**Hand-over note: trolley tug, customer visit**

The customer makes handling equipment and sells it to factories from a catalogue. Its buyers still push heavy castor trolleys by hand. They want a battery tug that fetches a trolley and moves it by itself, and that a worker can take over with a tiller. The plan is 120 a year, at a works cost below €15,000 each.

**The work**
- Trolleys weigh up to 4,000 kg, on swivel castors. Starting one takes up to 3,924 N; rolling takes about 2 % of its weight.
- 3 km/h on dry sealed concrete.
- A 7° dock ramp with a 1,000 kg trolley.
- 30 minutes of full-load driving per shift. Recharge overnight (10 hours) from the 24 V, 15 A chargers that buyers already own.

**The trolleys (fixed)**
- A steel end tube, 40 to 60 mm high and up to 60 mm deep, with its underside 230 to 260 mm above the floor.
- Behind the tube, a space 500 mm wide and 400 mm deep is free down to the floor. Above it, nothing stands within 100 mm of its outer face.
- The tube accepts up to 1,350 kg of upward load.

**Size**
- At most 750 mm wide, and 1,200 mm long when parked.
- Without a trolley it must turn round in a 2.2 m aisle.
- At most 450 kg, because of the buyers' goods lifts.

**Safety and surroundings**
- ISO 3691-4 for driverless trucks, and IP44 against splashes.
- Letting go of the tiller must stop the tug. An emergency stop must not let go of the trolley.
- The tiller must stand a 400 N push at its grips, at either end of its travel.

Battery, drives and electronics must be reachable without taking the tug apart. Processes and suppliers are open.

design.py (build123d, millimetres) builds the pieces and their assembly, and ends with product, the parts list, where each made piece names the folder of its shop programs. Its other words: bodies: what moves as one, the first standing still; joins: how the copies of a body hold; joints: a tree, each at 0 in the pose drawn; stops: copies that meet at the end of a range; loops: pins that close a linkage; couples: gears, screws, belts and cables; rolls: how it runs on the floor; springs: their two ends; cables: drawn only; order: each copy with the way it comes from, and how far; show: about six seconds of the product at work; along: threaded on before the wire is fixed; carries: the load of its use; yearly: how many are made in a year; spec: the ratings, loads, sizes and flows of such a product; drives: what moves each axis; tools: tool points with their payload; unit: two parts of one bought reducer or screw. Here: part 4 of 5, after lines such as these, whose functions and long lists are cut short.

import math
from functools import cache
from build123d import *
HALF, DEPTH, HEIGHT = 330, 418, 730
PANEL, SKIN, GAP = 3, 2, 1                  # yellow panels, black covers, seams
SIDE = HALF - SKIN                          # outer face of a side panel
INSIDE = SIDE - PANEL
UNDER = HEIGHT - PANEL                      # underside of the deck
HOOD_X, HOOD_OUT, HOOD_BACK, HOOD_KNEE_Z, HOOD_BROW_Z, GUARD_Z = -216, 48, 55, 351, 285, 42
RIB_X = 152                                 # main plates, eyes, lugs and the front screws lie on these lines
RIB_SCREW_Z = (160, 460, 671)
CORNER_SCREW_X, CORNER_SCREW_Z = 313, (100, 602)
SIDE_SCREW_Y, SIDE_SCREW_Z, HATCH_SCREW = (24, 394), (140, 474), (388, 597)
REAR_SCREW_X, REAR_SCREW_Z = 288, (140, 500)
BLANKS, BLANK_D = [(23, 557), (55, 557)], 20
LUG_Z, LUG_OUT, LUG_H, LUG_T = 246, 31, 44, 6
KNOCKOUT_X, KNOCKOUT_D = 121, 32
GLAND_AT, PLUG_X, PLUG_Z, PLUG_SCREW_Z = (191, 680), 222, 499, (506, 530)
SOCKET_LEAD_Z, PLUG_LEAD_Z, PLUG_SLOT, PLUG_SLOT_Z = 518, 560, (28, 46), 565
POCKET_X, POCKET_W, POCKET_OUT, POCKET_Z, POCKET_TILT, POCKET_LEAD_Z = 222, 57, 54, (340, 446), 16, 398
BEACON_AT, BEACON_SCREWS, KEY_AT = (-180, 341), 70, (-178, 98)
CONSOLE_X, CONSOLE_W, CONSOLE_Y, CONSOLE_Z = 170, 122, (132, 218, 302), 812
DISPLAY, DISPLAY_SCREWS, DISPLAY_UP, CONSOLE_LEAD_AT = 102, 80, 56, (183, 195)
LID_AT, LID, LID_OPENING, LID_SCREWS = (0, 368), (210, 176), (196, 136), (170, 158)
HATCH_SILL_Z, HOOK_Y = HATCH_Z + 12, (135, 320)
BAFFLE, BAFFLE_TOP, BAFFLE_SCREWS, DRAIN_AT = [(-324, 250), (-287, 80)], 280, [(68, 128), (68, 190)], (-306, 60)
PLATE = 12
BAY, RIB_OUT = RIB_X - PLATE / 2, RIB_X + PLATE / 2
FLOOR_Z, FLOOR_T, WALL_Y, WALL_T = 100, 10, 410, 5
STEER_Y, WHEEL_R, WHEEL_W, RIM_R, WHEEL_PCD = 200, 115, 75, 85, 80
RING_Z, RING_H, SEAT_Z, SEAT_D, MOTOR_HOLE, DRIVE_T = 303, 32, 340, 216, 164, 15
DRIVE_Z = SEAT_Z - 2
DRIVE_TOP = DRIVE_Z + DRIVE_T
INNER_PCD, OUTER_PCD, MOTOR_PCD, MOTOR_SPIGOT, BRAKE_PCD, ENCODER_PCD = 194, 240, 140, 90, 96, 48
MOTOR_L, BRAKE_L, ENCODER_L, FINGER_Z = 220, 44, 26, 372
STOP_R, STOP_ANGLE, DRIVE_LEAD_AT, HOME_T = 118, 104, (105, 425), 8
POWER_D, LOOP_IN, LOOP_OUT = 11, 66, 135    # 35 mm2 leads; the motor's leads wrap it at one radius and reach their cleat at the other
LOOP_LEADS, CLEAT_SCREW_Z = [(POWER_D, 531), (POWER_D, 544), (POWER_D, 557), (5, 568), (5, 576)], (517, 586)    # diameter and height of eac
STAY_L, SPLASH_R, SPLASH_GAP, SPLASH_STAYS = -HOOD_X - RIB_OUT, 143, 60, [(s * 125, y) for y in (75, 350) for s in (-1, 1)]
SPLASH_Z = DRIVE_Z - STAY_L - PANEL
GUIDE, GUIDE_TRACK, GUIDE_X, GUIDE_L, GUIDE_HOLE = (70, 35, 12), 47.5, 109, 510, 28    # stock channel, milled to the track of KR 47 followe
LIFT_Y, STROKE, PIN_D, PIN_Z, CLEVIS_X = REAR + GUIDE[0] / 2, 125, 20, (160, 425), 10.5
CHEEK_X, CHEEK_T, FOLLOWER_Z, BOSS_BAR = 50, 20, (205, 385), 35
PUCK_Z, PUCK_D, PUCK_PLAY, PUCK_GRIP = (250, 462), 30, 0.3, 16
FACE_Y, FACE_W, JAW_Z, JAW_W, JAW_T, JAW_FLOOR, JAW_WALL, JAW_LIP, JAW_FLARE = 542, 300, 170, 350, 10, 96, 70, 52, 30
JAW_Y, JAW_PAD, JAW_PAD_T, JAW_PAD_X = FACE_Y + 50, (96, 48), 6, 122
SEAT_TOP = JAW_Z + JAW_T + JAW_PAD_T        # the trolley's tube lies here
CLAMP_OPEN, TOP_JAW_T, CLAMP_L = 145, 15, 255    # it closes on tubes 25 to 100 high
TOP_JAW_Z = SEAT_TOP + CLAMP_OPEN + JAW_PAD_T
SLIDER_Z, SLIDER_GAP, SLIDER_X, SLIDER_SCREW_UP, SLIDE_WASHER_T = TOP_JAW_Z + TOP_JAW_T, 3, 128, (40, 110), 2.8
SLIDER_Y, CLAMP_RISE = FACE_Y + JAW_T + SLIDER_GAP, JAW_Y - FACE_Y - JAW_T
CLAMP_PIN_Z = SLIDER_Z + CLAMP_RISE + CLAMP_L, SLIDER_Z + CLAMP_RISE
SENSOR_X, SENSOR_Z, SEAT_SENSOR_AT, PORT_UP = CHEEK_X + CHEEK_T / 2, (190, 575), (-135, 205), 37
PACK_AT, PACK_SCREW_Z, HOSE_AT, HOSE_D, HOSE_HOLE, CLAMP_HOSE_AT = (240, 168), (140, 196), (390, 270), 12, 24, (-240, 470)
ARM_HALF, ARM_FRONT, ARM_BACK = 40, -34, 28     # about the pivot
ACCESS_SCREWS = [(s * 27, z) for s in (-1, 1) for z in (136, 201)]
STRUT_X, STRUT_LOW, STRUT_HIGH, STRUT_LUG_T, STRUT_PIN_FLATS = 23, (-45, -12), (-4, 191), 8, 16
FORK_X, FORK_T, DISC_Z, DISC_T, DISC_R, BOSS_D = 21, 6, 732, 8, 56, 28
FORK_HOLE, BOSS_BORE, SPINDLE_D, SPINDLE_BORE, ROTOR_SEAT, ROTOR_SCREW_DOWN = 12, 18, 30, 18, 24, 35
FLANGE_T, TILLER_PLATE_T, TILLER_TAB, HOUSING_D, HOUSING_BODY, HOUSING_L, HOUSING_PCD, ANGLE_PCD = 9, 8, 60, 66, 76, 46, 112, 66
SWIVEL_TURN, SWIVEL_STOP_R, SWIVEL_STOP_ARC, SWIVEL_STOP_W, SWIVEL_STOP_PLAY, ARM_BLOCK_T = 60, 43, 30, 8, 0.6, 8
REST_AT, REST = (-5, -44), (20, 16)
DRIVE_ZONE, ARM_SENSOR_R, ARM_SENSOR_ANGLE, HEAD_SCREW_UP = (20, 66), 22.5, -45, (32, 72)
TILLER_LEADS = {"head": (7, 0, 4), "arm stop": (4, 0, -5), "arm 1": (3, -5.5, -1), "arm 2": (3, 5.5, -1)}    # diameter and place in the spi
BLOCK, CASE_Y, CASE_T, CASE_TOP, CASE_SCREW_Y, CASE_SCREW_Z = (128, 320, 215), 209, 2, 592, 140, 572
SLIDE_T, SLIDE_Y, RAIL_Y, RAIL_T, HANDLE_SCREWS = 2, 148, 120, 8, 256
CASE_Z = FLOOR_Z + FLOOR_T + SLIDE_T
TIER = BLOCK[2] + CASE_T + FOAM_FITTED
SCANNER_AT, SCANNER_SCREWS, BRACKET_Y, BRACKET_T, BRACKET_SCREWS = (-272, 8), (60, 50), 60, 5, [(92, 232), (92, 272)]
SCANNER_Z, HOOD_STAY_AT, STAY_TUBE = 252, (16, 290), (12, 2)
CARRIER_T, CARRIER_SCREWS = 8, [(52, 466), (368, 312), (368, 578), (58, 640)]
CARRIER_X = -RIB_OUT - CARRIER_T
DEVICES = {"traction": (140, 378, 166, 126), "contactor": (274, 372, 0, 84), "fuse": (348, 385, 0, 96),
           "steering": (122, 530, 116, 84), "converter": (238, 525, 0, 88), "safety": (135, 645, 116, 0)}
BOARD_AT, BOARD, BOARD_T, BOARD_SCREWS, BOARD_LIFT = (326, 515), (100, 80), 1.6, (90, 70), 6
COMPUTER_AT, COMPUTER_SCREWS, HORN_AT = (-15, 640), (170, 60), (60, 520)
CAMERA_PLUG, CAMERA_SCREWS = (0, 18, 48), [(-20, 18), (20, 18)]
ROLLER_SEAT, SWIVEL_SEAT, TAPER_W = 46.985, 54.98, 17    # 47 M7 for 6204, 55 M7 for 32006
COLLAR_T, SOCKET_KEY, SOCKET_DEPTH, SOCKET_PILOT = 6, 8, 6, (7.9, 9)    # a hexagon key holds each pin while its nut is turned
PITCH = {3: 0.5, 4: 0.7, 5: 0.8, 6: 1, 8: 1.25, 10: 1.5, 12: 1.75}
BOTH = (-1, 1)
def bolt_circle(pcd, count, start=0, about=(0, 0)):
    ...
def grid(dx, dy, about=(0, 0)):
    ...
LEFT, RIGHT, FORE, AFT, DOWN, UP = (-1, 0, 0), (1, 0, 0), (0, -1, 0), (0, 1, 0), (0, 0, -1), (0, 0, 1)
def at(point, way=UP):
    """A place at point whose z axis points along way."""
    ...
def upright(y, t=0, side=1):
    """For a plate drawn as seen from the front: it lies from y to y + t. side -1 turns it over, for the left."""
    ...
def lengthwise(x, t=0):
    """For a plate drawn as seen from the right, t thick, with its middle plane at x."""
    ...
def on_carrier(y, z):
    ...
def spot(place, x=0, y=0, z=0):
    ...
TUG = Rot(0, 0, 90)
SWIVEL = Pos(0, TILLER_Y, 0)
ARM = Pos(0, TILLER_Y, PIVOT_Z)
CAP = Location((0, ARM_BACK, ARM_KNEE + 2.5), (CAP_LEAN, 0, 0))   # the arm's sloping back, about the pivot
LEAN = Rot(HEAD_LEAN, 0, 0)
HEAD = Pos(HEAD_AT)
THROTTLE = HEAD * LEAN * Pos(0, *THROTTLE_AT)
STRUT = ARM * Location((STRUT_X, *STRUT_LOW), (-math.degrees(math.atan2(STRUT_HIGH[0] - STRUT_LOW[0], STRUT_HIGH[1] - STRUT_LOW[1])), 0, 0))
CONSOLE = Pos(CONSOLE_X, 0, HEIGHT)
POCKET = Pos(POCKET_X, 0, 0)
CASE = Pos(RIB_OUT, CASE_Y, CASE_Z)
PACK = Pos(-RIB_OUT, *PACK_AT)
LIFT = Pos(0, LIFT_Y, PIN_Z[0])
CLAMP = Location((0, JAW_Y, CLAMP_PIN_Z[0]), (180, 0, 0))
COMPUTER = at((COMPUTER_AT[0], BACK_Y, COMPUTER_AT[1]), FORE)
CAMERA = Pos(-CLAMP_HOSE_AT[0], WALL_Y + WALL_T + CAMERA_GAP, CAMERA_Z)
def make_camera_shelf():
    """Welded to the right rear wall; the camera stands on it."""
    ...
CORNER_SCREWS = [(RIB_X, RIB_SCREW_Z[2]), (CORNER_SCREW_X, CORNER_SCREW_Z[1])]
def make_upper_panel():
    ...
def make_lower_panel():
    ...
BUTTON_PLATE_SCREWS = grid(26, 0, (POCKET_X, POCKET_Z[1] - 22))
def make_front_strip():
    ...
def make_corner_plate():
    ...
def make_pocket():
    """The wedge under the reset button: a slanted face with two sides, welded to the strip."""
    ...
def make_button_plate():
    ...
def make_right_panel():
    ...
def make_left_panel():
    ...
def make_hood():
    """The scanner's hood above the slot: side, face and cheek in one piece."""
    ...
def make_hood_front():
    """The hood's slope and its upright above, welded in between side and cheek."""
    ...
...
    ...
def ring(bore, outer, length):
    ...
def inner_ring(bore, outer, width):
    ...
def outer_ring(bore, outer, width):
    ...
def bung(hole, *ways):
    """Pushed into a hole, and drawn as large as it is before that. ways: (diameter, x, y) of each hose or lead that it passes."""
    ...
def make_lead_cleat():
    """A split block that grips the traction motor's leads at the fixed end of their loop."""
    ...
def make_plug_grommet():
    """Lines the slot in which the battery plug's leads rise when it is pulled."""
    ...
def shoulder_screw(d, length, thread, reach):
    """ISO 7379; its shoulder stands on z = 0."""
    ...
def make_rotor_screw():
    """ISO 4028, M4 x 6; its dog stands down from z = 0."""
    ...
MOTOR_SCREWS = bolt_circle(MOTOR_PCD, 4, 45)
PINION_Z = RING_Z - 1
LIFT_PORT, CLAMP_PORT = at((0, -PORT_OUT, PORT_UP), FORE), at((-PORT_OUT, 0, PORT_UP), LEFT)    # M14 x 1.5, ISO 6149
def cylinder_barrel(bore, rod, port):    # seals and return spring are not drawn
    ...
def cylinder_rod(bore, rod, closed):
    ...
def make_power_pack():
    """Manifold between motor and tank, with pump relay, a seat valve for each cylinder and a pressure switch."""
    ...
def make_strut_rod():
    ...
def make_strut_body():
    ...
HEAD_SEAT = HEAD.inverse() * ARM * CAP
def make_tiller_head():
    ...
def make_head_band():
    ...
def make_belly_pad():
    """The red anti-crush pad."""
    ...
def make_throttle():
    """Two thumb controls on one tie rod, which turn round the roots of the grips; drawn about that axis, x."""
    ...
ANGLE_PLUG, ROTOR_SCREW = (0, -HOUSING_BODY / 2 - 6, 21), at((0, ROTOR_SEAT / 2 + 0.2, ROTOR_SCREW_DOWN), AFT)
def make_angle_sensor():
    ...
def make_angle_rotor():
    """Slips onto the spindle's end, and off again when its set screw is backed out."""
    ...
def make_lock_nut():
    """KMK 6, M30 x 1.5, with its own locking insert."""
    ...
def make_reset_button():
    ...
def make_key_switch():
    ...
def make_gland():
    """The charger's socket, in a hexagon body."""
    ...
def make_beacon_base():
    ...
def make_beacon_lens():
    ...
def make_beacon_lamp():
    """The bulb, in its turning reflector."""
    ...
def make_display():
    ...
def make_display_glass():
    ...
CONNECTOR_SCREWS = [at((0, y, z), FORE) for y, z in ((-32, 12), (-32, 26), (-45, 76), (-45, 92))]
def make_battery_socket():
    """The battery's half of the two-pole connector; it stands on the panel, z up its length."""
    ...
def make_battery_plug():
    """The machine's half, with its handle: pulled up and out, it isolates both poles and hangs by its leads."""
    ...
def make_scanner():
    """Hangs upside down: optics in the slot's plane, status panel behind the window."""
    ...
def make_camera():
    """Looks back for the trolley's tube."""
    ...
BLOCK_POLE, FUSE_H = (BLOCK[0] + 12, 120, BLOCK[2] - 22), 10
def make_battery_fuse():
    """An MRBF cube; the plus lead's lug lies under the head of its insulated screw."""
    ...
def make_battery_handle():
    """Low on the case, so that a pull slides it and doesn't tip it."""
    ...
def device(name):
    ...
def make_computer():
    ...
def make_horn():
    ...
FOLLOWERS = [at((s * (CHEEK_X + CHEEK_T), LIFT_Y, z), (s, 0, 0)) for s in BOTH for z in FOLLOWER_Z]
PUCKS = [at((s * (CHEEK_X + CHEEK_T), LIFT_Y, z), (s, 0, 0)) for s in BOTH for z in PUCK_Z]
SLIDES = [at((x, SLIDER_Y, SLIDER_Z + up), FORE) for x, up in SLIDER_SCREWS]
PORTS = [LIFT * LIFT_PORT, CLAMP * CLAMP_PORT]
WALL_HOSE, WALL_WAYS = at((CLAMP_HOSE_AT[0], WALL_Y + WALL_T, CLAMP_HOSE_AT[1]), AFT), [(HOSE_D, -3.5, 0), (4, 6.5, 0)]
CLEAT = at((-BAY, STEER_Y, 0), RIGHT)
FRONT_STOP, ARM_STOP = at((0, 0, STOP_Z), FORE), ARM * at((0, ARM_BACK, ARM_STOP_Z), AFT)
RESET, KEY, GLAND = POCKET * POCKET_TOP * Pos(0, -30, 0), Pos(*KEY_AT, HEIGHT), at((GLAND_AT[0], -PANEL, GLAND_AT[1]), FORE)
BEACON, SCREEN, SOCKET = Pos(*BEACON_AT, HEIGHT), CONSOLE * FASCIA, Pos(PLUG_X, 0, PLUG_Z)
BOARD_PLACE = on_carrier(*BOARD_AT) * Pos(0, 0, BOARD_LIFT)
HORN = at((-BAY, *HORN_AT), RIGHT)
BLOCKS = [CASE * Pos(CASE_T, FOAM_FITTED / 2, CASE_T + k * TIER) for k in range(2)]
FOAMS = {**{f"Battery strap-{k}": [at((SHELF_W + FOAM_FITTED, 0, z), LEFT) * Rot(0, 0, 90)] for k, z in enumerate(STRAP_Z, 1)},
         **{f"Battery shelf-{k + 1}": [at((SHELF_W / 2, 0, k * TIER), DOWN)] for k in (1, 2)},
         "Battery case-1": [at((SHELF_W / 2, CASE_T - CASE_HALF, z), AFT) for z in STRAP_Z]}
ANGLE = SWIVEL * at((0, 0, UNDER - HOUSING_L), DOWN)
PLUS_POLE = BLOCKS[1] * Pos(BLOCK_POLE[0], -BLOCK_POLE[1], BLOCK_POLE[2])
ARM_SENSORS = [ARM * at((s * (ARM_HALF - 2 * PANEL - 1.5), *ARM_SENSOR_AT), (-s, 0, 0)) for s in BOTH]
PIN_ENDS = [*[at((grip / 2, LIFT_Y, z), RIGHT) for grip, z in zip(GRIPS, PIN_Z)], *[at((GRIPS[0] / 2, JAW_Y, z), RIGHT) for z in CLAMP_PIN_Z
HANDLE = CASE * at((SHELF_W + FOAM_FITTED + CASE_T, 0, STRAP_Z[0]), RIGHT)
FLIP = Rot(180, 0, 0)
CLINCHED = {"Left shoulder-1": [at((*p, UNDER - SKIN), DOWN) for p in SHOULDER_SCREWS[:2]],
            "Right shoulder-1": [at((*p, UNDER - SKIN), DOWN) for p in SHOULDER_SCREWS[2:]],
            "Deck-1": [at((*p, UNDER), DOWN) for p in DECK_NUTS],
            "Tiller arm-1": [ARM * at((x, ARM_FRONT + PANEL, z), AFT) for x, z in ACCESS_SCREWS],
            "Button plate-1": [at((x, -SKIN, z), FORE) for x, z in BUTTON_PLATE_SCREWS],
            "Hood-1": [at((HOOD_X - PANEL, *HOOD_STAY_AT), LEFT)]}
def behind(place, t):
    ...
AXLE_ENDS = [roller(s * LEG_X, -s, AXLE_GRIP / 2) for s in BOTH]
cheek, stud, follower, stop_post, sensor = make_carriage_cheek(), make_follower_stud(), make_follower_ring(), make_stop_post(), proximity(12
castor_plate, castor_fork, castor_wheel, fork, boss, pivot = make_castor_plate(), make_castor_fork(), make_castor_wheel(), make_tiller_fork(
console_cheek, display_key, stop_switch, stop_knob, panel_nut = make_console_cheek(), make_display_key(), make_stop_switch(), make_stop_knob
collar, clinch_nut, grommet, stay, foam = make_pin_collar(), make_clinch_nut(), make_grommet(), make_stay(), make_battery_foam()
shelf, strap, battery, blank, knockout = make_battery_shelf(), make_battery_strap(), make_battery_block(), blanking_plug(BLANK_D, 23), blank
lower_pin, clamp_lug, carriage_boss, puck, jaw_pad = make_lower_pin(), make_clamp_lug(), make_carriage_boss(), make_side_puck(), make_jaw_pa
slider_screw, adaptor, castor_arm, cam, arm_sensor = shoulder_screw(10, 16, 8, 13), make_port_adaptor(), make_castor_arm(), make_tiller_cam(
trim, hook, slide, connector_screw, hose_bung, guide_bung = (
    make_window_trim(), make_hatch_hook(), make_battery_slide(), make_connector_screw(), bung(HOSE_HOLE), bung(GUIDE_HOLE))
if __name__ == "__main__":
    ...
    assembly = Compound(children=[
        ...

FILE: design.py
        TUG * CLEAT * make_lead_cleat(),  # Lead cleat-1
        *[TUG * CLEAT * Pos(0, z, 2 * (BAY - LOOP_OUT)) * cap_screw(6, 30) for z in CLEAT_SCREW_Z],  # Cleat screw
        TUG * Pos(0, 0, SPLASH_Z) * make_front_splash_plate(),  # Front splash plate-1
        TUG * Pos(0, 0, SPLASH_Z) * make_rear_splash_plate(),  # Rear splash plate-1
        *[TUG * place * stay for place in (*[at((*p, DRIVE_Z), DOWN) for p in SPLASH_STAYS], at((HOOD_X, *HOOD_STAY_AT), RIGHT))],  # Stay
        *[TUG * at((*p, SPLASH_Z), DOWN) * cap_screw(6, 70) for p in SPLASH_STAYS],  # Splash screw

        TUG * LIFT * cylinder_barrel(40, 25, LIFT_PORT),  # Cylinder barrel-1
        TUG * LIFT * cylinder_rod(40, 25, PIN_Z[1] - PIN_Z[0]),  # Cylinder rod-1
        TUG * CLAMP * cylinder_barrel(32, 20, CLAMP_PORT),  # Clamp barrel-1
        TUG * CLAMP * cylinder_rod(32, 20, CLAMP_L),  # Clamp rod-1
        *[TUG * place * adaptor for place in PORTS],  # Port adaptor
        *[TUG * place * Pos(0, 0, -GRIPS[0]) * lower_pin for place in (PIN_ENDS[0], *PIN_ENDS[2:])],  # Lower pin
        TUG * PIN_ENDS[1] * Pos(0, 0, -GRIPS[1]) * make_upper_pin(),  # Upper pin-1
        *[TUG * place * collar for place in (*PIN_ENDS, *AXLE_ENDS)],  # Pin collar
        *[TUG * place * Pos(0, 0, COLLAR_T) * nut(12, 18, 10.8, 3.6) for place in (*PIN_ENDS, *AXLE_ENDS)],  # Pin nut
        *[TUG * lengthwise(s * SENSOR_X, CHEEK_T) * cheek for s in BOTH],  # Carriage cheek
        TUG * upright(FACE_Y, JAW_T) * make_carriage_face(),  # Carriage face-1
        TUG * Pos(0, FACE_Y, JAW_Z) * make_jaw(),  # Jaw-1
        *[TUG * Pos(s * JAW_PAD_X, JAW_Y, z - JAW_PAD_T) * jaw_pad for z in (SEAT_TOP, TOP_JAW_Z) for s in BOTH],  # Jaw pad
        *[TUG * at((s * CLEVIS_X, LIFT_Y, PIN_Z[1]), (s, 0, 0)) * carriage_boss for s in BOTH],  # Carriage boss
        *[TUG * place * puck for place in PUCKS],  # Side puck
        *[TUG * place * shoulder_screw(10, PUCK_GRIP, 8, 13) for place in PUCKS],  # Puck screw
        *[TUG * Location((0, JAW_Y, z), (turn, 0, 0)) * lengthwise(s * (CLEVIS_X + PLATE / 2), PLATE) * clamp_lug for z, turn in zip(CLAMP_PIN_Z, (-90, 0)) for s in BOTH],  # Clamp lug
        TUG * Pos(0, 0, TOP_JAW_Z) * make_top_jaw(),  # Top jaw-1
        TUG * Pos(0, 0, SLIDER_Z) * upright(SLIDER_Y, JAW_T) * make_jaw_slider(),  # Jaw slider-1
        *[TUG * place * slider_screw for place in SLIDES],  # Slider screw
        *[TUG * place * Pos(0, 0, z) * ring(10.2, 26, SLIDE_WASHER_T) for z in (0, 16 - SLIDE_WASHER_T) for place in SLIDES],  # Slide washer
        *[TUG * at((s * GUIDE_X, LIFT_Y, PIN_Z[0]), (s, 0, 0)) * guide_bung for s in BOTH],  # Guide bung
        *[TUG * place * stud for place in FOLLOWERS],  # Follower stud
        *[TUG * place * follower for place in FOLLOWERS],  # Follower ring
        *[TUG * behind(place, CHEEK_T) * nut(20, 30, 18) for place in FOLLOWERS],  # Follower nut
        TUG * PACK * make_power_pack(),  # Power pack-1
        *[TUG * at((-BAY, PACK_AT[0], z), RIGHT) * cap_screw(10, 25) for z in PACK_SCREW_Z],  # Pack screw
        TUG * at((-RIB_OUT, *HOSE_AT), LEFT) * bung(HOSE_HOLE, (HOSE_D, 0, 0)),  # Hose grommet-1
        TUG * WALL_HOSE * bung(HOSE_HOLE, *WALL_WAYS),  # Wall grommet-1
        TUG * at((RIB_OUT, *HOSE_AT), RIGHT) * hose_bung,  # Bung-1
        TUG * Pos(-2 * CLAMP_HOSE_AT[0], 0, 0) * WALL_HOSE * bung(HOSE_HOLE, (5, 0, 0)),  # Camera grommet-1

        TUG * SWIVEL * Pos(0, 0, UNDER) * make_swivel_housing(),  # Swivel housing-1
        *[TUG * SWIVEL * at((*p, UNDER + FLANGE_LOW), DOWN) * cap_screw(6, 16) for p in bolt_circle(HOUSING_PCD, 4, 45)],  # Housing screw
        *[TUG * SWIVEL * Pos(0, 0, UNDER - z) * outer_ring(SPINDLE_D, 55, TAPER_W) for z in (TAPER_W, HOUSING_L)],  # Swivel bearing outer ring
        *[TUG * SWIVEL * Pos(0, 0, UNDER - z) * inner_ring(SPINDLE_D, 55, TAPER_W) for z in (TAPER_W, HOUSING_L)],  # Swivel bearing inner ring
        TUG * SWIVEL * Pos(0, 0, UNDER - HOUSING_L + TAPER_W) * make_swivel_spacer(),  # Swivel spacer-1
        TUG * SWIVEL * Pos(0, 0, UNDER) * make_tiller_spindle(),  # Tiller spindle-1
        TUG * SWIVEL * Pos(0, 0, DISC_Z - PLATE) * make_swivel_stop(),  # Swivel stop-1
        TUG * ANGLE * make_lock_nut(),  # Spindle nut-1
        TUG * ANGLE * make_angle_sensor(),  # Angle sensor-1
        TUG * ANGLE * make_angle_rotor(),  # Angle rotor-1
        TUG * ANGLE * ROTOR_SCREW * make_rotor_screw(),  # Rotor screw-1
        TUG * SWIVEL * Pos(0, 0, HEIGHT) * ring(2 * DISC_R - 13, 2 * DISC_R - 1, 2.8),  # Swivel seal-1
        TUG * ARM * Pos(0, 0, DISC_TOP) * bung(SPINDLE_BORE, *TILLER_LEADS.values()),  # Spindle grommet-1
        TUG * ARM * Pos(*REST_AT, DISC_TOP) * make_tiller_rest(),  # Tiller rest-1
        *[TUG * ANGLE * Pos(*p, 30) * cap_screw(4, 35) for p in bolt_circle(ANGLE_PCD, 2)],  # Angle screw
        *[TUG * ARM * lengthwise(s * (FORK_X + FORK_T / 2), FORK_T) * fork for s in BOTH],  # Tiller fork
        TUG * ARM * Pos(0, *STRUT_LOW) * lengthwise(STRUT_X - 5 - STRUT_LUG_T / 2, STRUT_LUG_T) * make_strut_lug(),  # Strut lug-1
        *[TUG * place * arm_sensor for place in ARM_SENSORS],  # Arm sensor
        *[TUG * ARM * at((s * (FORK_X + FORK_T), *ARM_SENSOR_AT), (s, 0, 0)) * nut(8, 13, 4) for s in BOTH],  # Arm sensor nut
        *[TUG * ARM * lengthwise(s * (ARM_HALF - 1.5 * PANEL), PANEL) * cam for s in BOTH],  # Tiller cam
        TUG * ARM * make_tiller_arm(),  # Tiller arm-1
        TUG * ARM * upright(ARM_BACK - PANEL, PANEL) * make_tiller_back(),  # Tiller back-1
        TUG * ARM * make_tiller_cap(),  # Tiller cap-1
        TUG * ARM * upright(ARM_FRONT + PANEL, ARM_BLOCK_T) * make_tiller_block(),  # Tiller block-1
        *[TUG * ARM * at((s * ARM_HALF, 0, 0), (-s, 0, 0)) * boss for s in BOTH],  # Tiller boss
        *[TUG * ARM * at((s * ARM_HALF, 0, 0), (-s, 0, 0)) * ring(16, 18.02, 12) for s in BOTH],  # Pivot bush
        *[TUG * ARM * at((s * (ARM_HALF + 0.5), 0, 0), (-s, 0, 0)) * pivot for s in BOTH],  # Pivot pin
        *[TUG * ARM * at((s * FORK_X, 0, 0), (-s, 0, 0)) * nut(10, 16, 8.4, 3) for s in BOTH],  # Pivot nut
        TUG * STRUT * make_strut_rod(),  # Gas spring rod-1
        TUG * STRUT * make_strut_body(),  # Gas spring body-1
        TUG * ARM * at((STRUT_X - 5, *STRUT_LOW), RIGHT) * shoulder_screw(8, 10, 6, 8),  # Strut screw-1
        TUG * ARM * at((-ARM_HALF, *STRUT_HIGH), RIGHT) * make_strut_pin(),  # Strut pin-1
        TUG * ARM * at((ARM_HALF - PANEL, *STRUT_HIGH), LEFT) * ring(8.2, 13, 9),  # Strut spacer-1
        TUG * ARM * at((ARM_HALF, *STRUT_HIGH), RIGHT) * nut(6, 10, 5.2, 1.8),  # Strut nut-1
        TUG * ARM * upright(ARM_FRONT - SKIN, SKIN) * make_access_plate(),  # Access plate-1
        *[TUG * ARM * at((x, ARM_FRONT - SKIN, z), FORE) * cap_screw(5, 8) for x, z in ACCESS_SCREWS],  # Access screw
        TUG * HEAD * make_tiller_head(),  # Tiller head-1
        TUG * HEAD * LEAN * make_head_band(),  # Head band-1
        TUG * HEAD * LEAN * make_belly_pad(),  # Belly pad-1
        TUG * THROTTLE * make_throttle(),  # Throttle-1
        *[TUG * ARM * CAP * at((0, 0, z), AFT) * button_screw(6, 16) for z in HEAD_SCREW_UP],  # Head screw

        *[TUG * Pos((RIB_OUT + INSIDE) / 2, CASE_Y + s * SLIDE_Y, CASE_Z - SLIDE_T) * slide for s in BOTH],  # Battery slide
        TUG * CASE * make_battery_case(),  # Battery case-1
        TUG * HANDLE * make_battery_handle(),  # Battery handle-1
        *[TUG * behind(HANDLE * Pos(*p), CASE_T) * button_screw(5, 12) for p in grid(HANDLE_SCREWS, 0)],  # Handle screw
        *[TUG * CASE * Pos(0, 0, k * TIER) * shelf for k in range(3)],  # Battery shelf
        *[TUG * place * battery for place in BLOCKS],  # Battery block
        *[TUG * CASE * Pos(0, 0, z) * strap for z in STRAP_Z],  # Battery strap
        *[TUG * CASE * place * foam for places in FOAMS.values() for place in places],  # Battery foam
        TUG * PLUS_POLE * make_battery_fuse(),  # Battery fuse-1
        TUG * PLUS_POLE * Pos(0, 0, FUSE_H) * cap_screw(8, 20),  # Fuse screw-1
        *[TUG * CASE * at((STRAP_SCREW_X, s * CASE_HALF, z), (0, s, 0)) * button_screw(5, 12) for z in STRAP_Z for s in BOTH],  # Strap screw
        *[TUG * CASE * at((STRAP_SCREW_X, s * (CASE_HALF - 2 * CASE_T), z), (0, -s, 0)) * nut(5, 8, 4.7, 1.5) for z in STRAP_Z for s in BOTH],  # Strap nut
        *[TUG * at((RIB_OUT + CASE_T, CASE_Y + s * CASE_SCREW_Y, CASE_SCREW_Z), RIGHT) * cap_screw(8, 12) for s in BOTH],  # Case screw
        TUG * lengthwise(CARRIER_X + CARRIER_T / 2, CARRIER_T) * make_electronics_plate(),  # Electronics plate-1
        *[TUG * at((CARRIER_X, *p), LEFT) * cap_screw(6, 16) for p in CARRIER_SCREWS],  # Plate screw
        TUG * on_carrier(*DEVICES["traction"][:2]) * device("traction"),  # Traction controller-1
        TUG * on_carrier(*DEVICES["contactor"][:2]) * device("contactor"),  # Contactor-1
        TUG * on_carrier(*DEVICES["fuse"][:2]) * device("fuse"),  # Fuse block-1
        TUG * on_carrier(*DEVICES["steering"][:2]) * device("steering"),  # Steering controller-1
        TUG * on_carrier(*DEVICES["converter"][:2]) * device("converter"),  # Converter-1
        TUG * on_carrier(*DEVICES["safety"][:2]) * device("safety"),  # Safety controller-1
        *[TUG * at((CARRIER_X - 5, *p), LEFT) * cap_screw(5, 12) for name in DEVICES for p in device_screws(name)],  # Device screw
        TUG * BOARD_PLACE * make_output_board(),  # Output board-1
        *[TUG * BOARD_PLACE * Pos(*p, -BOARD_LIFT) * ring(3.2, 6, BOARD_LIFT) for p in grid(*BOARD_SCREWS)],  # Board spacer
        *[TUG * BOARD_PLACE * Pos(*p, BOARD_T) * cap_screw(3, 14) for p in grid(*BOARD_SCREWS)],  # Board screw
        TUG * COMPUTER * make_computer(),  # Navigation computer-1
        *[TUG * COMPUTER * Pos(*p, 5) * cap_screw(5, 12) for p in grid(*COMPUTER_SCREWS)],  # Computer screw
        TUG * HORN * make_horn(),  # Horn-1
        TUG * HORN * Pos(0, 0, 3) * cap_screw(6, 12),  # Horn screw-1
        TUG * Pos(-RIB_OUT, 0, 0) * make_scanner_bracket(),  # Scanner bracket-1
        *[TUG * at((-RIB_OUT - BRACKET_T, *p), LEFT) * cap_screw(8, 16) for p in BRACKET_SCREWS],  # Bracket screw
        TUG * make_scan_baffle(),  # Scan baffle-1
        *[TUG * at((-RIB_OUT - SKIN, *p), LEFT) * cap_screw(6, 12) for p in BAFFLE_SCREWS],  # Baffle screw
        TUG * Pos(*SCANNER_AT, 0) * make_scanner(),  # Scanner-1
        *[TUG * at((x, BRACKET_Y + BRACKET_T, z), AFT) * cap_screw(5, 12) for x, z in grid(*SCANNER_SCREWS, (SCANNER_AT[0], SCANNER_Z))],  # Scanner screw
        TUG * CAMERA * Pos(0, 0, -WALL_T) * make_camera_shelf(),  # Camera shelf-1
        TUG * CAMERA * make_camera(),  # Camera-1
        *[TUG * CAMERA * at((*p, -WALL_T), DOWN) * cap_screw(5, 12) for p in CAMERA_SCREWS],  # Camera screw

        TUG * Pos(0, 0, UNDER) * make_deck(),  # Deck-1
        *[TUG * Pos(*p, HEIGHT) * button_screw(6, 12) for p in DECK_SCREWS],  # Deck screw
        TUG * Pos(*LID_AT, HEIGHT) * make_service_lid(),  # Service lid-1
        *[TUG * Pos(*p, HEIGHT + SKIN) * button_screw(5, 8) for p in grid(*LID_SCREWS, LID_AT)],  # Lid screw
        TUG * BEACON * make_beacon_base(),  # Beacon base-1
        TUG * BEACON * make_beacon_lens(),  # Beacon lens-1
        TUG * BEACON * make_beacon_lamp(),  # Beacon lamp-1
        *[TUG * behind(BEACON * Pos(*p), PANEL) * cap_screw(5, 12) for p in grid(0, BEACON_SCREWS)],  # Beacon screw
        TUG * KEY * make_key_switch(),  # Key switch-1
        TUG * CONSOLE * make_console(),  # Console-1
        *[TUG * CONSOLE * lengthwise(s * (CONSOLE_W + SKIN) / 2, SKIN) * console_cheek for s in BOTH],  # Console cheek
        *[TUG * CONSOLE * Pos(*p, SKIN) * cap_screw(5, 8) for p in CONSOLE_SCREWS],  # Console screw
        TUG * SCREEN * make_display(),  # Display-1
        TUG * SCREEN * make_display_glass(),  # Display glass-1
        *[TUG * SCREEN * Pos(x, -34, 11.5) * display_key for x in range(-32, 33, 16)],  # Display key
        *[TUG * behind(SCREEN * Pos(*p), SKIN) * cap_screw(4, 8) for p in grid(DISPLAY_SCREWS, DISPLAY_SCREWS)],  # Display screw
        TUG * Pos(-SIDE, 0, 0) * make_left_panel(),  # Left panel-1
        TUG * Pos(SIDE, 0, 0) * make_right_panel(),  # Right panel-1
        TUG * at((-SIDE, SIDE_SCREW_Y[1], SIDE_SCREW_Z[1]), LEFT) * cap_screw(6, 16),  # Left screw-1
        *[TUG * at((SIDE, y, z), RIGHT) * cap_screw(6, 16) for y in SIDE_SCREW_Y for z in SIDE_SCREW_Z],  # Right screw
        *[TUG * at((s * REAR_SCREW_X, DEPTH, z), AFT) * cap_screw(5, 8) for s in BOTH for z in REAR_SCREW_Z],  # Rear screw
        TUG * make_hood(),  # Hood-1
        TUG * make_hood_front(),  # Hood front-1
        TUG * at((-SIDE, SIDE_SCREW_Y[0], SIDE_SCREW_Z[1]), LEFT) * cap_screw(6, 16),  # Hood screw-1
        TUG * at((-BAY, *HOOD_STAY_AT), RIGHT) * cap_screw(5, 75),  # Stay screw-1
        TUG * make_left_shoulder(),  # Left shoulder-1
        TUG * make_right_shoulder(),  # Right shoulder-1
        *[TUG * Pos(*p, HEIGHT) * button_screw(5, 8) for p in SHOULDER_SCREWS],  # Shoulder screw
        *[TUG * place * clinch_nut for places in CLINCHED.values() for place in places],  # Clinch nut
        TUG * make_left_hatch(),  # Left hatch-1
        TUG * make_right_hatch(),  # Right hatch-1
        *[TUG * upright(y, PANEL, s) * hook for s in BOTH for y in HOOK_Y],  # Hatch hook
        *[TUG * at((s * (HALF + PANEL), *HATCH_SCREW), (s, 0, 0)) * cap_screw(6, 20) for s in BOTH],  # Hatch screw
        TUG * upright(0, PANEL) * make_upper_panel(),  # Upper panel-1
        TUG * upright(0, PANEL) * make_lower_panel(),  # Lower panel-1
        TUG * upright(0, PANEL) * make_front_strip(),  # Front strip-1
        TUG * upright(-PANEL, PANEL) * make_corner_plate(),  # Corner plate-1
        *[TUG * at((x, 0, z), FORE) * cap_screw(6, 12) for x, z in [(-RIB_X, RIB_SCREW_Z[2]), *[(s * RIB_X, z) for s in BOTH for z in RIB_SCREW_Z[:2]]]],  # Front screw
        *[TUG * at((x, y, z), FORE) * cap_screw(6, 16) for x, y, z in [(-CORNER_SCREW_X, 0, CORNER_SCREW_Z[1]), (CORNER_SCREW_X, 0, CORNER_SCREW_Z[0]), *[(x, -PANEL, z) for x, z in CORNER_SCREWS]]],  # Corner screw
        *[TUG * place * stop_switch for place in (FRONT_STOP, ARM_STOP)],  # Stop switch
        *[TUG * place * stop_knob for place in (FRONT_STOP, ARM_STOP)],  # Stop knob
        *[TUG * at((x, 0, z), FORE) * blank for x, z in BLANKS],  # Blank
        *[TUG * at((s * KNOCKOUT_X, 0, LUG_Z), FORE) * knockout for s in BOTH],  # Knockout plug
        TUG * GLAND * make_gland(),  # Gland-1
        TUG * SOCKET * make_battery_socket(),  # Battery socket-1
        TUG * SOCKET * make_battery_plug(),  # Battery plug-1
        *[TUG * SOCKET * place * connector_screw for place in CONNECTOR_SCREWS],  # Connector screw
        *[TUG * at((PLUG_X, PANEL, z), AFT) * cap_screw(5, 14) for z in PLUG_SCREW_Z],  # Socket screw
        TUG * at((PLUG_X, 0, PLUG_SLOT_Z), FORE) * make_plug_grommet(),  # Plug grommet-1
        TUG * POCKET * make_pocket(),  # Pocket-1
        TUG * POCKET * make_button_plate(),  # Button plate-1
        *[TUG * at((x, PANEL, z), AFT) * cap_screw(5, 8) for x, z in BUTTON_PLATE_SCREWS],  # Button plate screw
        TUG * RESET * make_reset_button(),  # Reset button-1
        *[TUG * behind(place, t) * panel_nut for place, t in ((FRONT_STOP, PANEL), (ARM_STOP, PANEL), (KEY, PANEL), (RESET, SKIN), (GLAND, 2 * PANEL))],  # Panel nut
        *[TUG * place * grommet for place in (Pos(*CONSOLE_LEAD_AT, HEIGHT), at((POCKET_X, PANEL, POCKET_LEAD_Z), AFT), Pos(*DRIVE_LEAD_AT, SPLASH_Z + PANEL))],  # Grommet
    ])


# ================================================================ the product
YELLOW, BLACK, ZINC, STEEL = "#fbb40c paint", "#1b1b1d paint", "zinc steel", "steel"
DARK, GREY, RED = "#161618 plastic", "#77797c plastic", "#d5202a plastic"
S235, S355 = "mild steel S235", "structural steel S355"


def copies(name, last, first=1):
    return [f"{name}-{k}" for k in range(first, last + 1)]


def ones(*names):
    return [f"{name}-1" for name in names]


def clinch_nuts(host):
    hosts = [name for name, places in CLINCHED.items() for _ in places]
    return [f"Clinch nut-{k}" for k, name in enumerate(hosts, 1) if name == host]


def thread(d, place, length, male=False, pitch=None):
    """A thread from place along its z axis."""
    return {"male": male, "d": d, "pitch": pitch or PITCH[d], "from": spot(place), "to": spot(place, z=length)}


def unit(name, finish, grams, *threads, **more):
    return {"bought": name, "finish": finish, "grams": grams, **({"threads": list(threads)} if threads else {}), **more}


MADE = {
    (S355, YELLOW): ["Foot plate", "Main plate", "Back plate", "Drive deck", "Eye beam", "Tiller plate", "Front lug", "Guide", "Clevis lug", "Tiller arm",
                     "Tiller back", "Tiller cap", "Tiller block", "Battery rail"],
    (S235, YELLOW): ["Left floor", "Right floor", "Rear wall", "Front wing", "Rear post", "Left post", "Right post", "Skid", "Corner guard", "Upper panel",
                     "Lower panel", "Front strip", "Pocket",
                     "Left panel", "Right panel", "Hood", "Hood front", "Tiller boss", "Scanner bracket", "Home bracket", "Tiller cam", "Scan baffle",
                     "Camera shelf"],
    (S355, BLACK): ["Lifting eye", "Cross beam", "Beam plate", "Leg spine", "Leg cheek", "Carriage cheek", "Carriage face", "Tiller spindle", "Tiller fork",
                    "Strut lug", "Swivel stop", "Tiller rest", "Carriage boss", "Clamp lug", "Top jaw", "Jaw slider"],
    (S235, BLACK): ["Beam cap", "Leg channel", "Jaw", "Deck", "Left shoulder", "Right shoulder", "Left hatch", "Right hatch", "Corner plate", "Button plate",
                    "Console", "Console cheek", "Access plate",
                    "Battery case", "Battery shelf", "Battery strap", "Service lid", "Front splash plate", "Rear splash plate", "Hatch hook"],
    (S235, ZINC): ["Stop finger", "Stay"],
    (S355, "blackened steel"): ["Roller hub", "Wheel hub"],
    ("free-cutting steel 11SMnPb30", ZINC): ["Roller spacer", "Pin collar", "Pinion collar", "Stop post", "Swivel housing", "Swivel spacer"],
    ("alloy steel 42CrMo4", ZINC): ["Roller axle", "Lower pin", "Upper pin", "Pivot pin", "Strut pin"],
    ("case-hardening steel 16MnCr5", STEEL): ["Steering pinion"],
    ("TPU", "black rubber"): ["Roller tyre"],
    ("rubber NBR", "black rubber"): ["Jaw pad"],
    ("acetal (POM)", "white plastic"): ["Side puck"],
    ("aluminium 5052-H32", "aluminium"): ["Electronics plate"],
    ("FR4", "green"): ["Output board"]}
# Screws in the tapped holes of drive, steering, legs and tiller go in with medium thread locker.
STANDARD = {
    "ISO4762 M3x14": ["Board screw"], "ISO4762 M3x30": ["Encoder screw"], "ISO4762 M4x8": ["Display screw"], "ISO4762 M4x35": ["Angle screw"],
    "ISO4762 M5x8": ["Access screw", "Console screw", "Button plate screw", "Rear screw"],
    "ISO4762 M5x12": ["Device screw", "Computer screw", "Scanner screw", "Beacon screw", "Camera screw"],
    "ISO4762 M5x14": ["Socket screw"], "ISO4762 M5x55": ["Brake screw"], "ISO4762 M5x75": ["Stay screw"],
    "ISO4762 M6x12": ["Horn screw", "Front screw", "Baffle screw"],
    "ISO4762 M6x16": ["Housing screw", "Left screw", "Right screw", "Hood screw", "Corner screw", "Plate screw"],
    "ISO4762 M6x20": ["Hatch screw", "Gearhead screw"], "ISO4762 M6x30": ["Cleat screw"], "ISO4762 M6x70": ["Splash screw"],
    "ISO4762 M8x12": ["Case screw"], "ISO4762 M8x16": ["Bracket screw"], "ISO4762 M8x25": ["Motor screw", "Pinion screw", "Finger screw"],
    "ISO4762 M10x25": ["Eye screw", "Pack screw"], "ISO4762 M10x30": ["Race screw"], "ISO4762 M10x35": ["Gear screw"], "ISO4762 M10x50": ["Post screw"],
    "ISO4762 M12x25": ["Wheel screw"], "ISO4762 M12x30": ["Leg screw", "Cheek screw"],
    "ISO7380 M5x8": ["Shoulder screw", "Lid screw"], "ISO7380 M5x12": ["Strap screw", "Handle screw"], "ISO7380 M6x12": ["Deck screw"],
    "ISO7380 M6x16": ["Head screw"], "ISO7380 M8x12": ["Castor screw"],
    "ISO7040 M5": ["Strap nut"], "ISO7040 M6": ["Strut nut"], "ISO7040 M10": ["Pivot nut"], "ISO7040 M12": ["Pin nut", "Cheek nut"],
    "ISO4035 M8x1": ["Arm sensor nut"], "ISO4035 M12x1": ["Sensor nut"], "ISO4032 M20x1.5": ["Follower nut"], "CLINCH M5": ["Clinch nut"]}
GEARBOX = "helical-bevel wheel gearbox 40:1, 700 N m, oil bath"
TRACTION = "AC traction motor 24 V 2 kW 2800 rpm with temperature sensor, spigot 90"
HOLDING = "spring-applied electromagnetic brake 24 V 25 W 16 N m"
INCREMENTAL = "hollow-shaft incremental encoder 24 V, two channels"
SLEWING = "sealed four-point slewing ring bearing 282 x 160, module 3, 92 teeth"
STEERING = "steering servo gear motor 24 V 400 W with planetary gearbox 50:1 and absolute encoder"
CASTOR = "sprung swivel castor 50 mm, 100 high, polyurethane wheel, 22 travel, 120 N preload, 25 N/mm, 150 kg on its stop"
CYLINDER, CLAMP_CYLINDER = [f"hydraulic cylinder {size} x {STROKE}, single acting with return spring, spherical eyes, 160 bar" for size in ("40/25", "32/20")]
FOLLOWER = "cam follower KR 47 PP"
GAS_SPRING = "gas spring 8/18, 60 stroke, 650 N"
TILLER_HEAD = "tiller head 24 V with sprung throttle and anti-crush switch"
ANGLE_SENSOR = "hollow-shaft angle sensor 24 V, two channels"
FLASHER = "amber rotating beacon 24 V 12 W"
SCREEN_UNIT = "CAN display 24 V with five keys"
STOP_BUTTON = "emergency stop button 22 mm, 40 head, two contacts 24 V"
CONNECTOR = "two-pole battery connector 250 A with handle"
POLE_FUSE = "terminal fuse 300 A with insulated M8 screw"
ROLLER_BEARING, SWIVEL_BEARING = "sealed ball bearing 6204-2RS", "sealed taper roller bearing 32006 X"
BARREL = thread(22, FLIP, 14, True, 1.5)
UNITS = {
    "Gearbox": unit(GEARBOX, "#3a3d42 paint", 13500, *[thread(10, at((*p, RING_Z), DOWN), 17) for p in bolt_circle(OUTER_PCD, 8, 22.5)],
                    *[thread(8, at((*p, RING_Z), DOWN), 17) for p in MOTOR_SCREWS]),
    "Output shaft": unit(GEARBOX, STEEL, 2700, *[thread(12, Pos(*p, WEB), 20 - WEB) for p in bolt_circle(WHEEL_PCD, 5)]),
    "Lay shaft": unit(GEARBOX, STEEL, 1900), "Input pinion": unit(GEARBOX, STEEL, 120), "Output seal": unit(GEARBOX, "black rubber", 25),
    "Output bearing": unit(GEARBOX, STEEL, 220), "Crown bearing": unit(GEARBOX, STEEL, 150), "Lay bearing": unit(GEARBOX, STEEL, 65),
    "Input bearing": unit(GEARBOX, STEEL, 70),
    "Drive tyre": unit("press-on tyre 230 x 75 - 170, polyurethane on a steel band", "#8a5a28 plastic", 3200),
    "Traction motor": unit(TRACTION, "aluminium", 4200, *[thread(5, at((*p, MOTOR_L), DOWN), 12) for p in bolt_circle(BRAKE_PCD, 3, 30)],
                           *[thread(8, at((s * FINGER_SCREW_X, -FINGER_PAD, FINGER_Z - RING_Z + FINGER_T / 2), AFT), 16) for s in BOTH]),
    "Traction stator": unit(TRACTION, "copper", 5800), "Traction rotor": unit(TRACTION, STEEL, 4300), "Motor bearing": unit(TRACTION, STEEL, 105),
    "Brake": unit(HOLDING, "blackened steel", 2200, *[thread(3, at((*p, BRAKE_L), DOWN), 9) for p in bolt_circle(ENCODER_PCD, 2)]),
    "Brake disc": unit(HOLDING, STEEL, 200),
    "Encoder": unit(INCREMENTAL, DARK, 150), "Encoder disc": unit(INCREMENTAL, STEEL, 30),
    "Slewing gear": unit(SLEWING, STEEL, 5000), "Slewing race": unit(SLEWING, STEEL, 3900,
            *[thread(10, at((*p, SEAT_Z - RING_Z), DOWN), 20) for p in bolt_circle(INNER_PCD, 8, 22.5)]),
    "Steering gearhead": unit(STEERING, "blackened steel", 1900),
    "Steering shaft": unit(STEERING, STEEL, 900, thread(8, Pos(0, 0, PINION_Z - DRIVE_TOP + 1), 21)), "Steering motor": unit(STEERING, BLACK, 1200),
    "Steering rotor": unit(STEERING, STEEL, 450),
    "Pinion key": unit("parallel key DIN 6885 A 6 x 6 x 28", STEEL, 8),
    "Roller bearing outer ring": unit(ROLLER_BEARING, STEEL, 70), "Roller bearing inner ring": unit(ROLLER_BEARING, STEEL, 36),
    "Swivel bearing outer ring": unit(SWIVEL_BEARING, STEEL, 115), "Swivel bearing inner ring": unit(SWIVEL_BEARING, STEEL, 55),
    "Roller shim": unit("support ring DIN 988 S 20 x 28 x 2", STEEL, 5),
    "Swivel seal": unit("self-adhesive felt ring 99 x 111", "black rubber", 2, material="felt"),
    "Spindle grommet": unit("slit push-in rubber grommet 18, four ways", "black rubber", 3, material="rubber NBR"),
    "Wall grommet": unit("slit push-in rubber grommet 24, two ways", "black rubber", 5, material="rubber NBR"),
    "Guide bung": unit("rubber bung 28", "black rubber", 8, material="rubber NBR"),
    "Window trim": unit("rubber edge trim for 12 plate", "black rubber", 25, material="rubber EPDM"),
    "Lead cleat": unit("split cleat block, 3 x 11 and 2 x 5", DARK, 40, material="PA6"),
    "Slide washer": unit("acetal thrust washer 10.2 x 26 x 2.8", "white plastic", 2, material="acetal (POM)"),
    **dict.fromkeys(("Slider screw", "Puck screw"), unit("shoulder screw ISO 7379 10 x 16, M8", "blackened steel", 24, thread(8, FLIP, 13, True))),
    "Rotor screw": unit("dog-point set screw ISO 4028 M4 x 6", "blackened steel", 0.4, thread(4, Pos(0, 0, 0.6), 3.4, True)),
    "Battery slide": unit("self-adhesive nylon slide strip 40 x 2, friction 0.2", "white plastic", 15, material="PA6"),
    "Battery handle": unit("steel bow handle 10 x 256, M5", "chrome", 180, *[thread(5, Pos(*p), 12) for p in grid(HANDLE_SCREWS, 0)]),
    "Grommet": unit("rubber grommet 6 x 12", "black rubber", 1, material="rubber EPDM"),
    "Plug grommet": unit("oblong rubber grommet 28 x 46", "black rubber", 3, material="rubber EPDM"),
    "Hose grommet": unit("slit push-in rubber grommet 12 x 24", "black rubber", 5, material="rubber NBR"),
    "Bung": unit("rubber bung 24", "black rubber", 6, material="rubber NBR"),
    "Camera grommet": unit("slit push-in rubber grommet 5 x 24", "black rubber", 6, material="rubber NBR"),
    "Strut spacer": unit("nylon spacer 8.2 x 13 x 9", DARK, 1),
    "Position sensor": unit("inductive sensor M12 x 1, 24 V", "chrome", 30, thread(12, Pos(), 35, True, 1)),
    "Arm sensor": unit("short inductive sensor M8 x 1, 24 V", "chrome", 5, thread(8, Pos(), 12, True, 1)),
    "Castor plate": unit(CASTOR, ZINC, 330), "Castor fork": unit(CASTOR, ZINC, 320), "Castor wheel": unit(CASTOR, "#2a2a2c plastic", 120),
    "Castor arm": unit(CASTOR, ZINC, 130), "Castor spring": unit(CASTOR, STEEL, 19),
    "Cylinder barrel": unit(CYLINDER, BLACK, 2100, thread(14, behind(LIFT_PORT, 0), 12, False, 1.5)), "Cylinder rod": unit(CYLINDER, "chrome", 1100),
    "Clamp barrel": unit(CLAMP_CYLINDER, BLACK, 1600, thread(14, behind(CLAMP_PORT, 0), 12, False, 1.5)), "Clamp rod": unit(CLAMP_CYLINDER, "chrome", 700),
    "Port adaptor": unit("long hose adaptor M14 x 1.5 with O-ring, 19 across flats", ZINC, 75, thread(14, FLIP, 10, True, 1.5)),
    "Follower stud": unit(FOLLOWER, STEEL, 200, thread(20, at((0, 0, -19.4), DOWN), 21, True, 1.5)), "Follower ring": unit(FOLLOWER, STEEL, 185),
    "Power pack": unit("hydraulic power pack 24 V 800 W, 130 bar, 2 l/min, with 63 A fuse, relay, relief valve and a second one at 112 bar for the lift, "
                       "and for each of two cylinders a seat valve, shut without current, and a pressure switch",
                       "#4a4d52 paint", 7000, *[thread(10, at((0, 0, z - PACK_AT[1]), LEFT), 18) for z in PACK_SCREW_Z]),
    "Spindle nut": unit("self-locking nut KMK 6, M30 x 1.5", STEEL, 50, thread(SPINDLE_D, Pos(), 9, False, 1.5)),
    "Angle sensor": unit(ANGLE_SENSOR, DARK, 130), "Angle rotor": unit(ANGLE_SENSOR, "aluminium", 35, thread(4, ROTOR_SCREW, 4.7)),
    "Pivot bush": unit("wrapped bronze bush 16 x 18 x 12", "bronze", 5),
    "Gas spring rod": unit(GAS_SPRING, "chrome", 50), "Gas spring body": unit(GAS_SPRING, BLACK, 90),
    "Strut screw": unit("shoulder screw ISO 7379 8 x 10, M6", "blackened steel", 11, thread(6, FLIP, 8, True)),
    "Tiller head": unit(TILLER_HEAD, DARK, 1900, *[thread(6, HEAD_SEAT * at((0, -PANEL, z), FORE), 14) for z in HEAD_SCREW_UP]),
    "Head band": unit(TILLER_HEAD, "#f2c40c plastic", 12), "Belly pad": unit(TILLER_HEAD, RED, 60), "Throttle": unit(TILLER_HEAD, "#f2c40c plastic", 90),
    "Battery block": unit("AGM battery 12 V 75 Ah, front terminals", GREY, 20000, thread(8, at((BLOCK_POLE[0], -BLOCK_POLE[1], BLOCK_POLE[2]), DOWN), 12)),
    "Battery fuse": unit(POLE_FUSE, RED, 20), "Fuse screw": unit(POLE_FUSE, ZINC, 15, thread(8, FLIP, 20, True)),
    "Battery foam": unit("self-adhesive foam strip 25 x 6", "black rubber", 4, material="foam"),
    "Traction controller": unit("AC motor controller 24 V 250 A with key input, precharge, brake and contactor outputs, CAN, safe torque off", DARK, 1700),
    "Contactor": unit("main contactor 24 V 250 A with mirror contact", DARK, 450),
    "Fuse block": unit("fuse block with 250 A main, 30 A steering, 20 A charger and 10 A control fuses", RED, 200),
    "Steering controller": unit("servo drive 24 V 50 A with key input, CAN, safe torque off", "aluminium", 600),
    "Converter": unit("isolated DC converter 24 V to 24 V 150 W", "aluminium", 300),
    "Safety controller": unit("safety controller 24 V, PL d, with speed monitor, two-pole monitored outputs and force-guided relays",
                              "#f2c40c plastic", 600),
    "Board spacer": unit("nylon spacer 3.2 x 6 x 6", "white plastic", 0.2),
    "Navigation computer": unit("fanless navigation computer 24 V 25 W with radio and powered camera port", "#2c2e33 paint", 1100),
    "Horn": unit("horn 24 V 12 W", DARK, 250),
    "Camera": unit("depth camera 5 W, fed over Ethernet, 87 x 58 degrees, from 0.3 m, IP65", DARK, 200, *[thread(5, Pos(*p), 9) for p in CAMERA_SCREWS]),
    "Scanner": unit("safety laser scanner 270 degrees, 24 V 7 W", DARK, 1150,
                    *[thread(5, at((x, BRACKET_Y - SCANNER_AT[1], z), FORE), 9) for x, z in grid(*SCANNER_SCREWS, (0, SCANNER_Z))]),
    "Beacon base": unit(FLASHER, DARK, 220, *[thread(5, Pos(*p), 12) for p in grid(0, BEACON_SCREWS)]), "Beacon lens": unit(FLASHER, "#ff5a00 clear", 80),
    "Beacon lamp": unit(FLASHER, "chrome", 60),
    "Key switch": unit("key switch 22 mm 24 V, with key", "chrome", 60, BARREL),
    "Display": unit(SCREEN_UNIT, "#55575a plastic", 260, *[thread(4, Pos(*p), 8) for p in grid(DISPLAY_SCREWS, DISPLAY_SCREWS)]),
    "Display glass": unit(SCREEN_UNIT, "#8b8e7c plastic", 10), "Display key": unit(SCREEN_UNIT, DARK, 1),
    "Stop switch": unit(STOP_BUTTON, "#f8c010 plastic", 35, BARREL), "Stop knob": unit(STOP_BUTTON, RED, 15),
    "Reset button": unit("push button 22 mm 24 V", "chrome", 40, BARREL),
    "Gland": unit("charging socket 24 V 20 A with drive inhibit, in an M22 x 1.5 gland body", "chrome", 35, BARREL),
    "Panel nut": unit("ring nut M22 x 1.5", DARK, 2, thread(22, Pos(), 5, False, 1.5)),
    "Blank": unit("blanking plug 20", "#4a4644 plastic", 1, material="PA6"),
    "Knockout plug": unit("blanking plug 32", "#fbb40c plastic", 2, material="PA6"),
    "Battery socket": unit(CONNECTOR, DARK, 120, *[thread(5, at((0, 0, z - PLUG_Z), FORE), 12) for z in PLUG_SCREW_Z],
                           *[thread(4, place * FLIP, 10) for place in CONNECTOR_SCREWS[:2]]),
    "Battery plug": unit(CONNECTOR, DARK, 180, *[thread(4, place * FLIP, 10) for place in CONNECTOR_SCREWS[2:]]),
    "Connector screw": unit(CONNECTOR, "chrome", 1.3, thread(4, FLIP, 8, True))}
PIECES = {**{name: {"folder": name.lower().replace(" ", "_"), "material": material, "finish": finish} for (material, finish),
             names in MADE.items() for name in names},
          **{name: {"bought": size, **({"finish": ZINC} if name.endswith("screw") else {})} for size, names in STANDARD.items() for name in names}, **UNITS}

# MAG fillet welds, but TIG on the thin covers
WELDS = [*[(f"Main plate-{k}", other) for k in (1, 2) for other in (*ones("Foot plate", "Back plate", "Drive deck", "Eye beam", "Tiller plate"),
        f"Rear wall-{k}", f"Front wing-{k}", f"Front lug-{k}")],
         ("Back plate-1", "Foot plate-1"), ("Back plate-1", "Drive deck-1"), ("Corner guard-1", "Left floor-1"), ("Right post-1", "Right floor-1"),
         *[pair for k, side in ((1, "Left"), (2, "Right")) for pair in (
             (f"{side} floor-1", f"Main plate-{k}"), (f"{side} floor-1", f"Rear wall-{k}"), (f"{side} floor-1", f"Skid-{k}"),
             (f"{side} post-1", f"Front wing-{k}"), (f"Rear post-{k}", f"Rear wall-{k}"),
             (f"Guide-{k}", "Back plate-1"), (f"Guide-{k}", "Foot plate-1"), (f"Clevis lug-{k}", "Foot plate-1"), (f"Beam cap-{k}", "Cross beam-1"),
             (f"Leg spine-{k}", "Cross beam-1"),
             (f"Leg channel-{k}", "Cross beam-1"), (f"Leg channel-{k}", "Beam plate-1"), (f"Leg channel-{k}", f"Leg spine-{k}"), (f"Carriage cheek-{k}", "Jaw-1"),
             (f"Carriage cheek-{k}", "Carriage face-1"), (f"Carriage boss-{k}", f"Carriage cheek-{k}"), (f"Clamp lug-{k}", "Carriage face-1"),
             (f"Clamp lug-{k + 2}", "Top jaw-1"), (f"Tiller cam-{k}", "Tiller arm-1"),
             *[(hook, f"{side} hatch-1") for hook in copies("Hatch hook", 2 * k, 2 * k - 1)],
             (f"Tiller fork-{k}", "Tiller spindle-1"), (f"Tiller boss-{k}", "Tiller arm-1"), (f"Console cheek-{k}", "Console-1"))],
         ("Beam plate-1", "Cross beam-1"), ("Carriage face-1", "Jaw-1"), ("Strut lug-1", "Tiller spindle-1"), ("Tiller back-1", "Tiller arm-1"),
         ("Tiller cap-1", "Tiller arm-1"), ("Tiller block-1", "Tiller arm-1"), ("Swivel stop-1", "Tiller spindle-1"),
         ("Tiller rest-1", "Tiller spindle-1"), ("Jaw slider-1", "Top jaw-1"), ("Home bracket-1", "Drive deck-1"), ("Battery rail-1", "Main plate-2"), ("Camera shelf-1", "Rear wall-2"),
         ("Hood front-1", "Hood-1"), ("Pocket-1", "Front strip-1"), *[(shelf, "Battery case-1") for shelf in copies("Battery shelf", 3)]]
JOINS = [*[[a, b, "weld"] for a, b in WELDS],
         *[[f"Roller tyre-{k}", f"Roller hub-{k}", "overmould"] for k in range(1, 5)],
         *[[f"Roller bearing outer ring-{k}", f"Roller hub-{(k + 1) // 2}", "press"] for k in range(1, 9)],
         *[[f"Swivel bearing outer ring-{k}", "Swivel housing-1", "press"] for k in (1, 2)],
         *[[f"Pivot bush-{k}", f"Tiller boss-{k}", "press"] for k in (1, 2)],
         *[[plug, "Upper panel-1", "snap"] for plug in copies("Blank", 2)], *[[plug, "Lower panel-1", "snap"] for plug in copies("Knockout plug", 2)],
         *[[copy, host, "press"] for host in CLINCHED for copy in clinch_nuts(host)], ["Plug grommet-1", "Upper panel-1", "snap"],
         *[[copy, host, "snap"] for copy, host in zip(copies("Grommet", 3), ones("Deck", "Front strip", "Rear splash plate"))],
         ["Hose grommet-1", "Main plate-1", "press"], ["Bung-1", "Main plate-2", "press"], ["Wall grommet-1", "Rear wall-1", "press"],
         ["Camera grommet-1", "Rear wall-2", "press"], ["Spindle grommet-1", "Tiller spindle-1", "press"], ["Swivel seal-1", "Deck-1", "glue"],
         *[[f"{name}-{k}", f"{host}-{k}", "press"] for name, host in (("Guide bung", "Guide"), ("Window trim", "Main plate")) for k in (1, 2)],
         *[[slide, "Right floor-1", "glue"] for slide in copies("Battery slide", 2)],
         ["Drive tyre-1", "Wheel hub-1", "press"], *[[f"Jaw pad-{k}", "Jaw-1" if k < 3 else "Top jaw-1", "glue"] for k in range(1, 5)],
         *[[copy, host, "glue"] for copy, host in zip(copies("Battery foam", 6), [host for host, places in FOAMS.items() for _ in places])]]

GEARBOX_PARTS = [*ones("Gearbox", "Output seal", "Output bearing", "Crown bearing", "Input bearing"), *copies("Lay bearing", 2)]
MOTOR_PARTS = [*ones("Traction motor", "Traction stator"), *copies("Motor bearing", 2)]
BODIES = {
    "chassis": ["Foot plate-1"],
    "drive unit": [*GEARBOX_PARTS, *MOTOR_PARTS, *ones("Brake", "Encoder", "Slewing gear", "Stop finger"), *copies("Motor screw", 4), *copies("Brake screw", 3),
                   *copies("Encoder screw", 2),
                   *copies("Gear screw", 8), *copies("Finger screw", 2)],
    "wheel": [*ones("Output shaft", "Wheel hub", "Drive tyre"), *copies("Wheel screw", 5)],
    "lay shaft": ["Lay shaft-1"],
    "traction rotor": ones("Traction rotor", "Input pinion", "Brake disc", "Encoder disc"),
    "pinion": ones("Steering shaft", "Steering pinion", "Pinion key", "Pinion collar", "Pinion screw"),
    "steering rotor": ["Steering rotor-1"],
    "carriage": [*ones("Cylinder rod", "Upper pin", "Carriage face", "Jaw", "Clamp barrel"), "Port adaptor-2", "Lower pin-2", "Position sensor-4",
                 "Sensor nut-4", *copies("Pin collar", 3, 2), *copies("Pin nut", 3, 2), *copies("Carriage cheek", 2), *copies("Carriage boss", 2),
                 *copies("Jaw pad", 2), *copies("Clamp lug", 2), *copies("Follower stud", 4), *copies("Follower nut", 4), *copies("Side puck", 4),
                 *copies("Puck screw", 4)],
    "top jaw": [*ones("Top jaw", "Jaw slider", "Clamp rod"), "Lower pin-3", "Pin collar-4", "Pin nut-4", *copies("Clamp lug", 4, 3), *copies("Jaw pad", 4, 3),
                *copies("Slider screw", 4), *copies("Slide washer", 8)],
    **{f"follower {k}": [f"Follower ring-{k}"] for k in range(1, 5)},
    **{f"roller {k}": [f"Roller hub-{k}", f"Roller tyre-{k}", *copies("Roller bearing outer ring", 2 * k, 2 * k - 1)] for k in range(1, 5)},
    **{f"castor {k}": [f"Castor fork-{k}", *copies("Castor spring", 2 * k, 2 * k - 1)] for k in (1, 2)},
    **{f"castor {part} {k}": [f"Castor {part}-{k}"] for part in ("arm", "wheel") for k in (1, 2)},
    "tiller base": [*ones("Tiller spindle", "Swivel stop", "Swivel spacer", "Spindle nut", "Angle rotor", "Rotor screw", "Strut lug", "Strut screw",
                          "Tiller rest", "Spindle grommet"), *copies("Swivel bearing inner ring", 2), *copies("Tiller fork", 2),
                    *copies("Arm sensor", 2), *copies("Arm sensor nut", 2), *copies("Pivot pin", 2), *copies("Pivot nut", 2)],
    "tiller": [*ones("Tiller arm", "Tiller back", "Tiller cap", "Tiller block", "Strut pin", "Strut spacer", "Strut nut", "Access plate", "Tiller head", "Head band"),
               *copies("Tiller boss", 2), *copies("Tiller cam", 2), *copies("Pivot bush", 2), *clinch_nuts("Tiller arm-1"),
               *copies("Access screw", 4), *copies("Head screw", 2), "Stop switch-2", "Stop knob-2", "Panel nut-2"],
    "strut rod": ["Gas spring rod-1"], "strut body": ["Gas spring body-1"],
    "throttle": ["Throttle-1"], "belly pad": ["Belly pad-1"]}


def on_floor(vector):
    """A point or direction of the tug's frame, as the tug stands."""
    return [round(v, 6) + 0 for v in spot(TUG, *vector)]


def way_of(place, side=1):
    return tuple(Plane(place).z_dir * side)


def joint(name, on, moves, place, kind="hinge", **more):
    """A joint at place, about or along its z axis."""
    return {"name": name, "type": kind, "on": on, "moves": moves, "at": on_floor(spot(place)), "axis": on_floor(way_of(place)), **more}
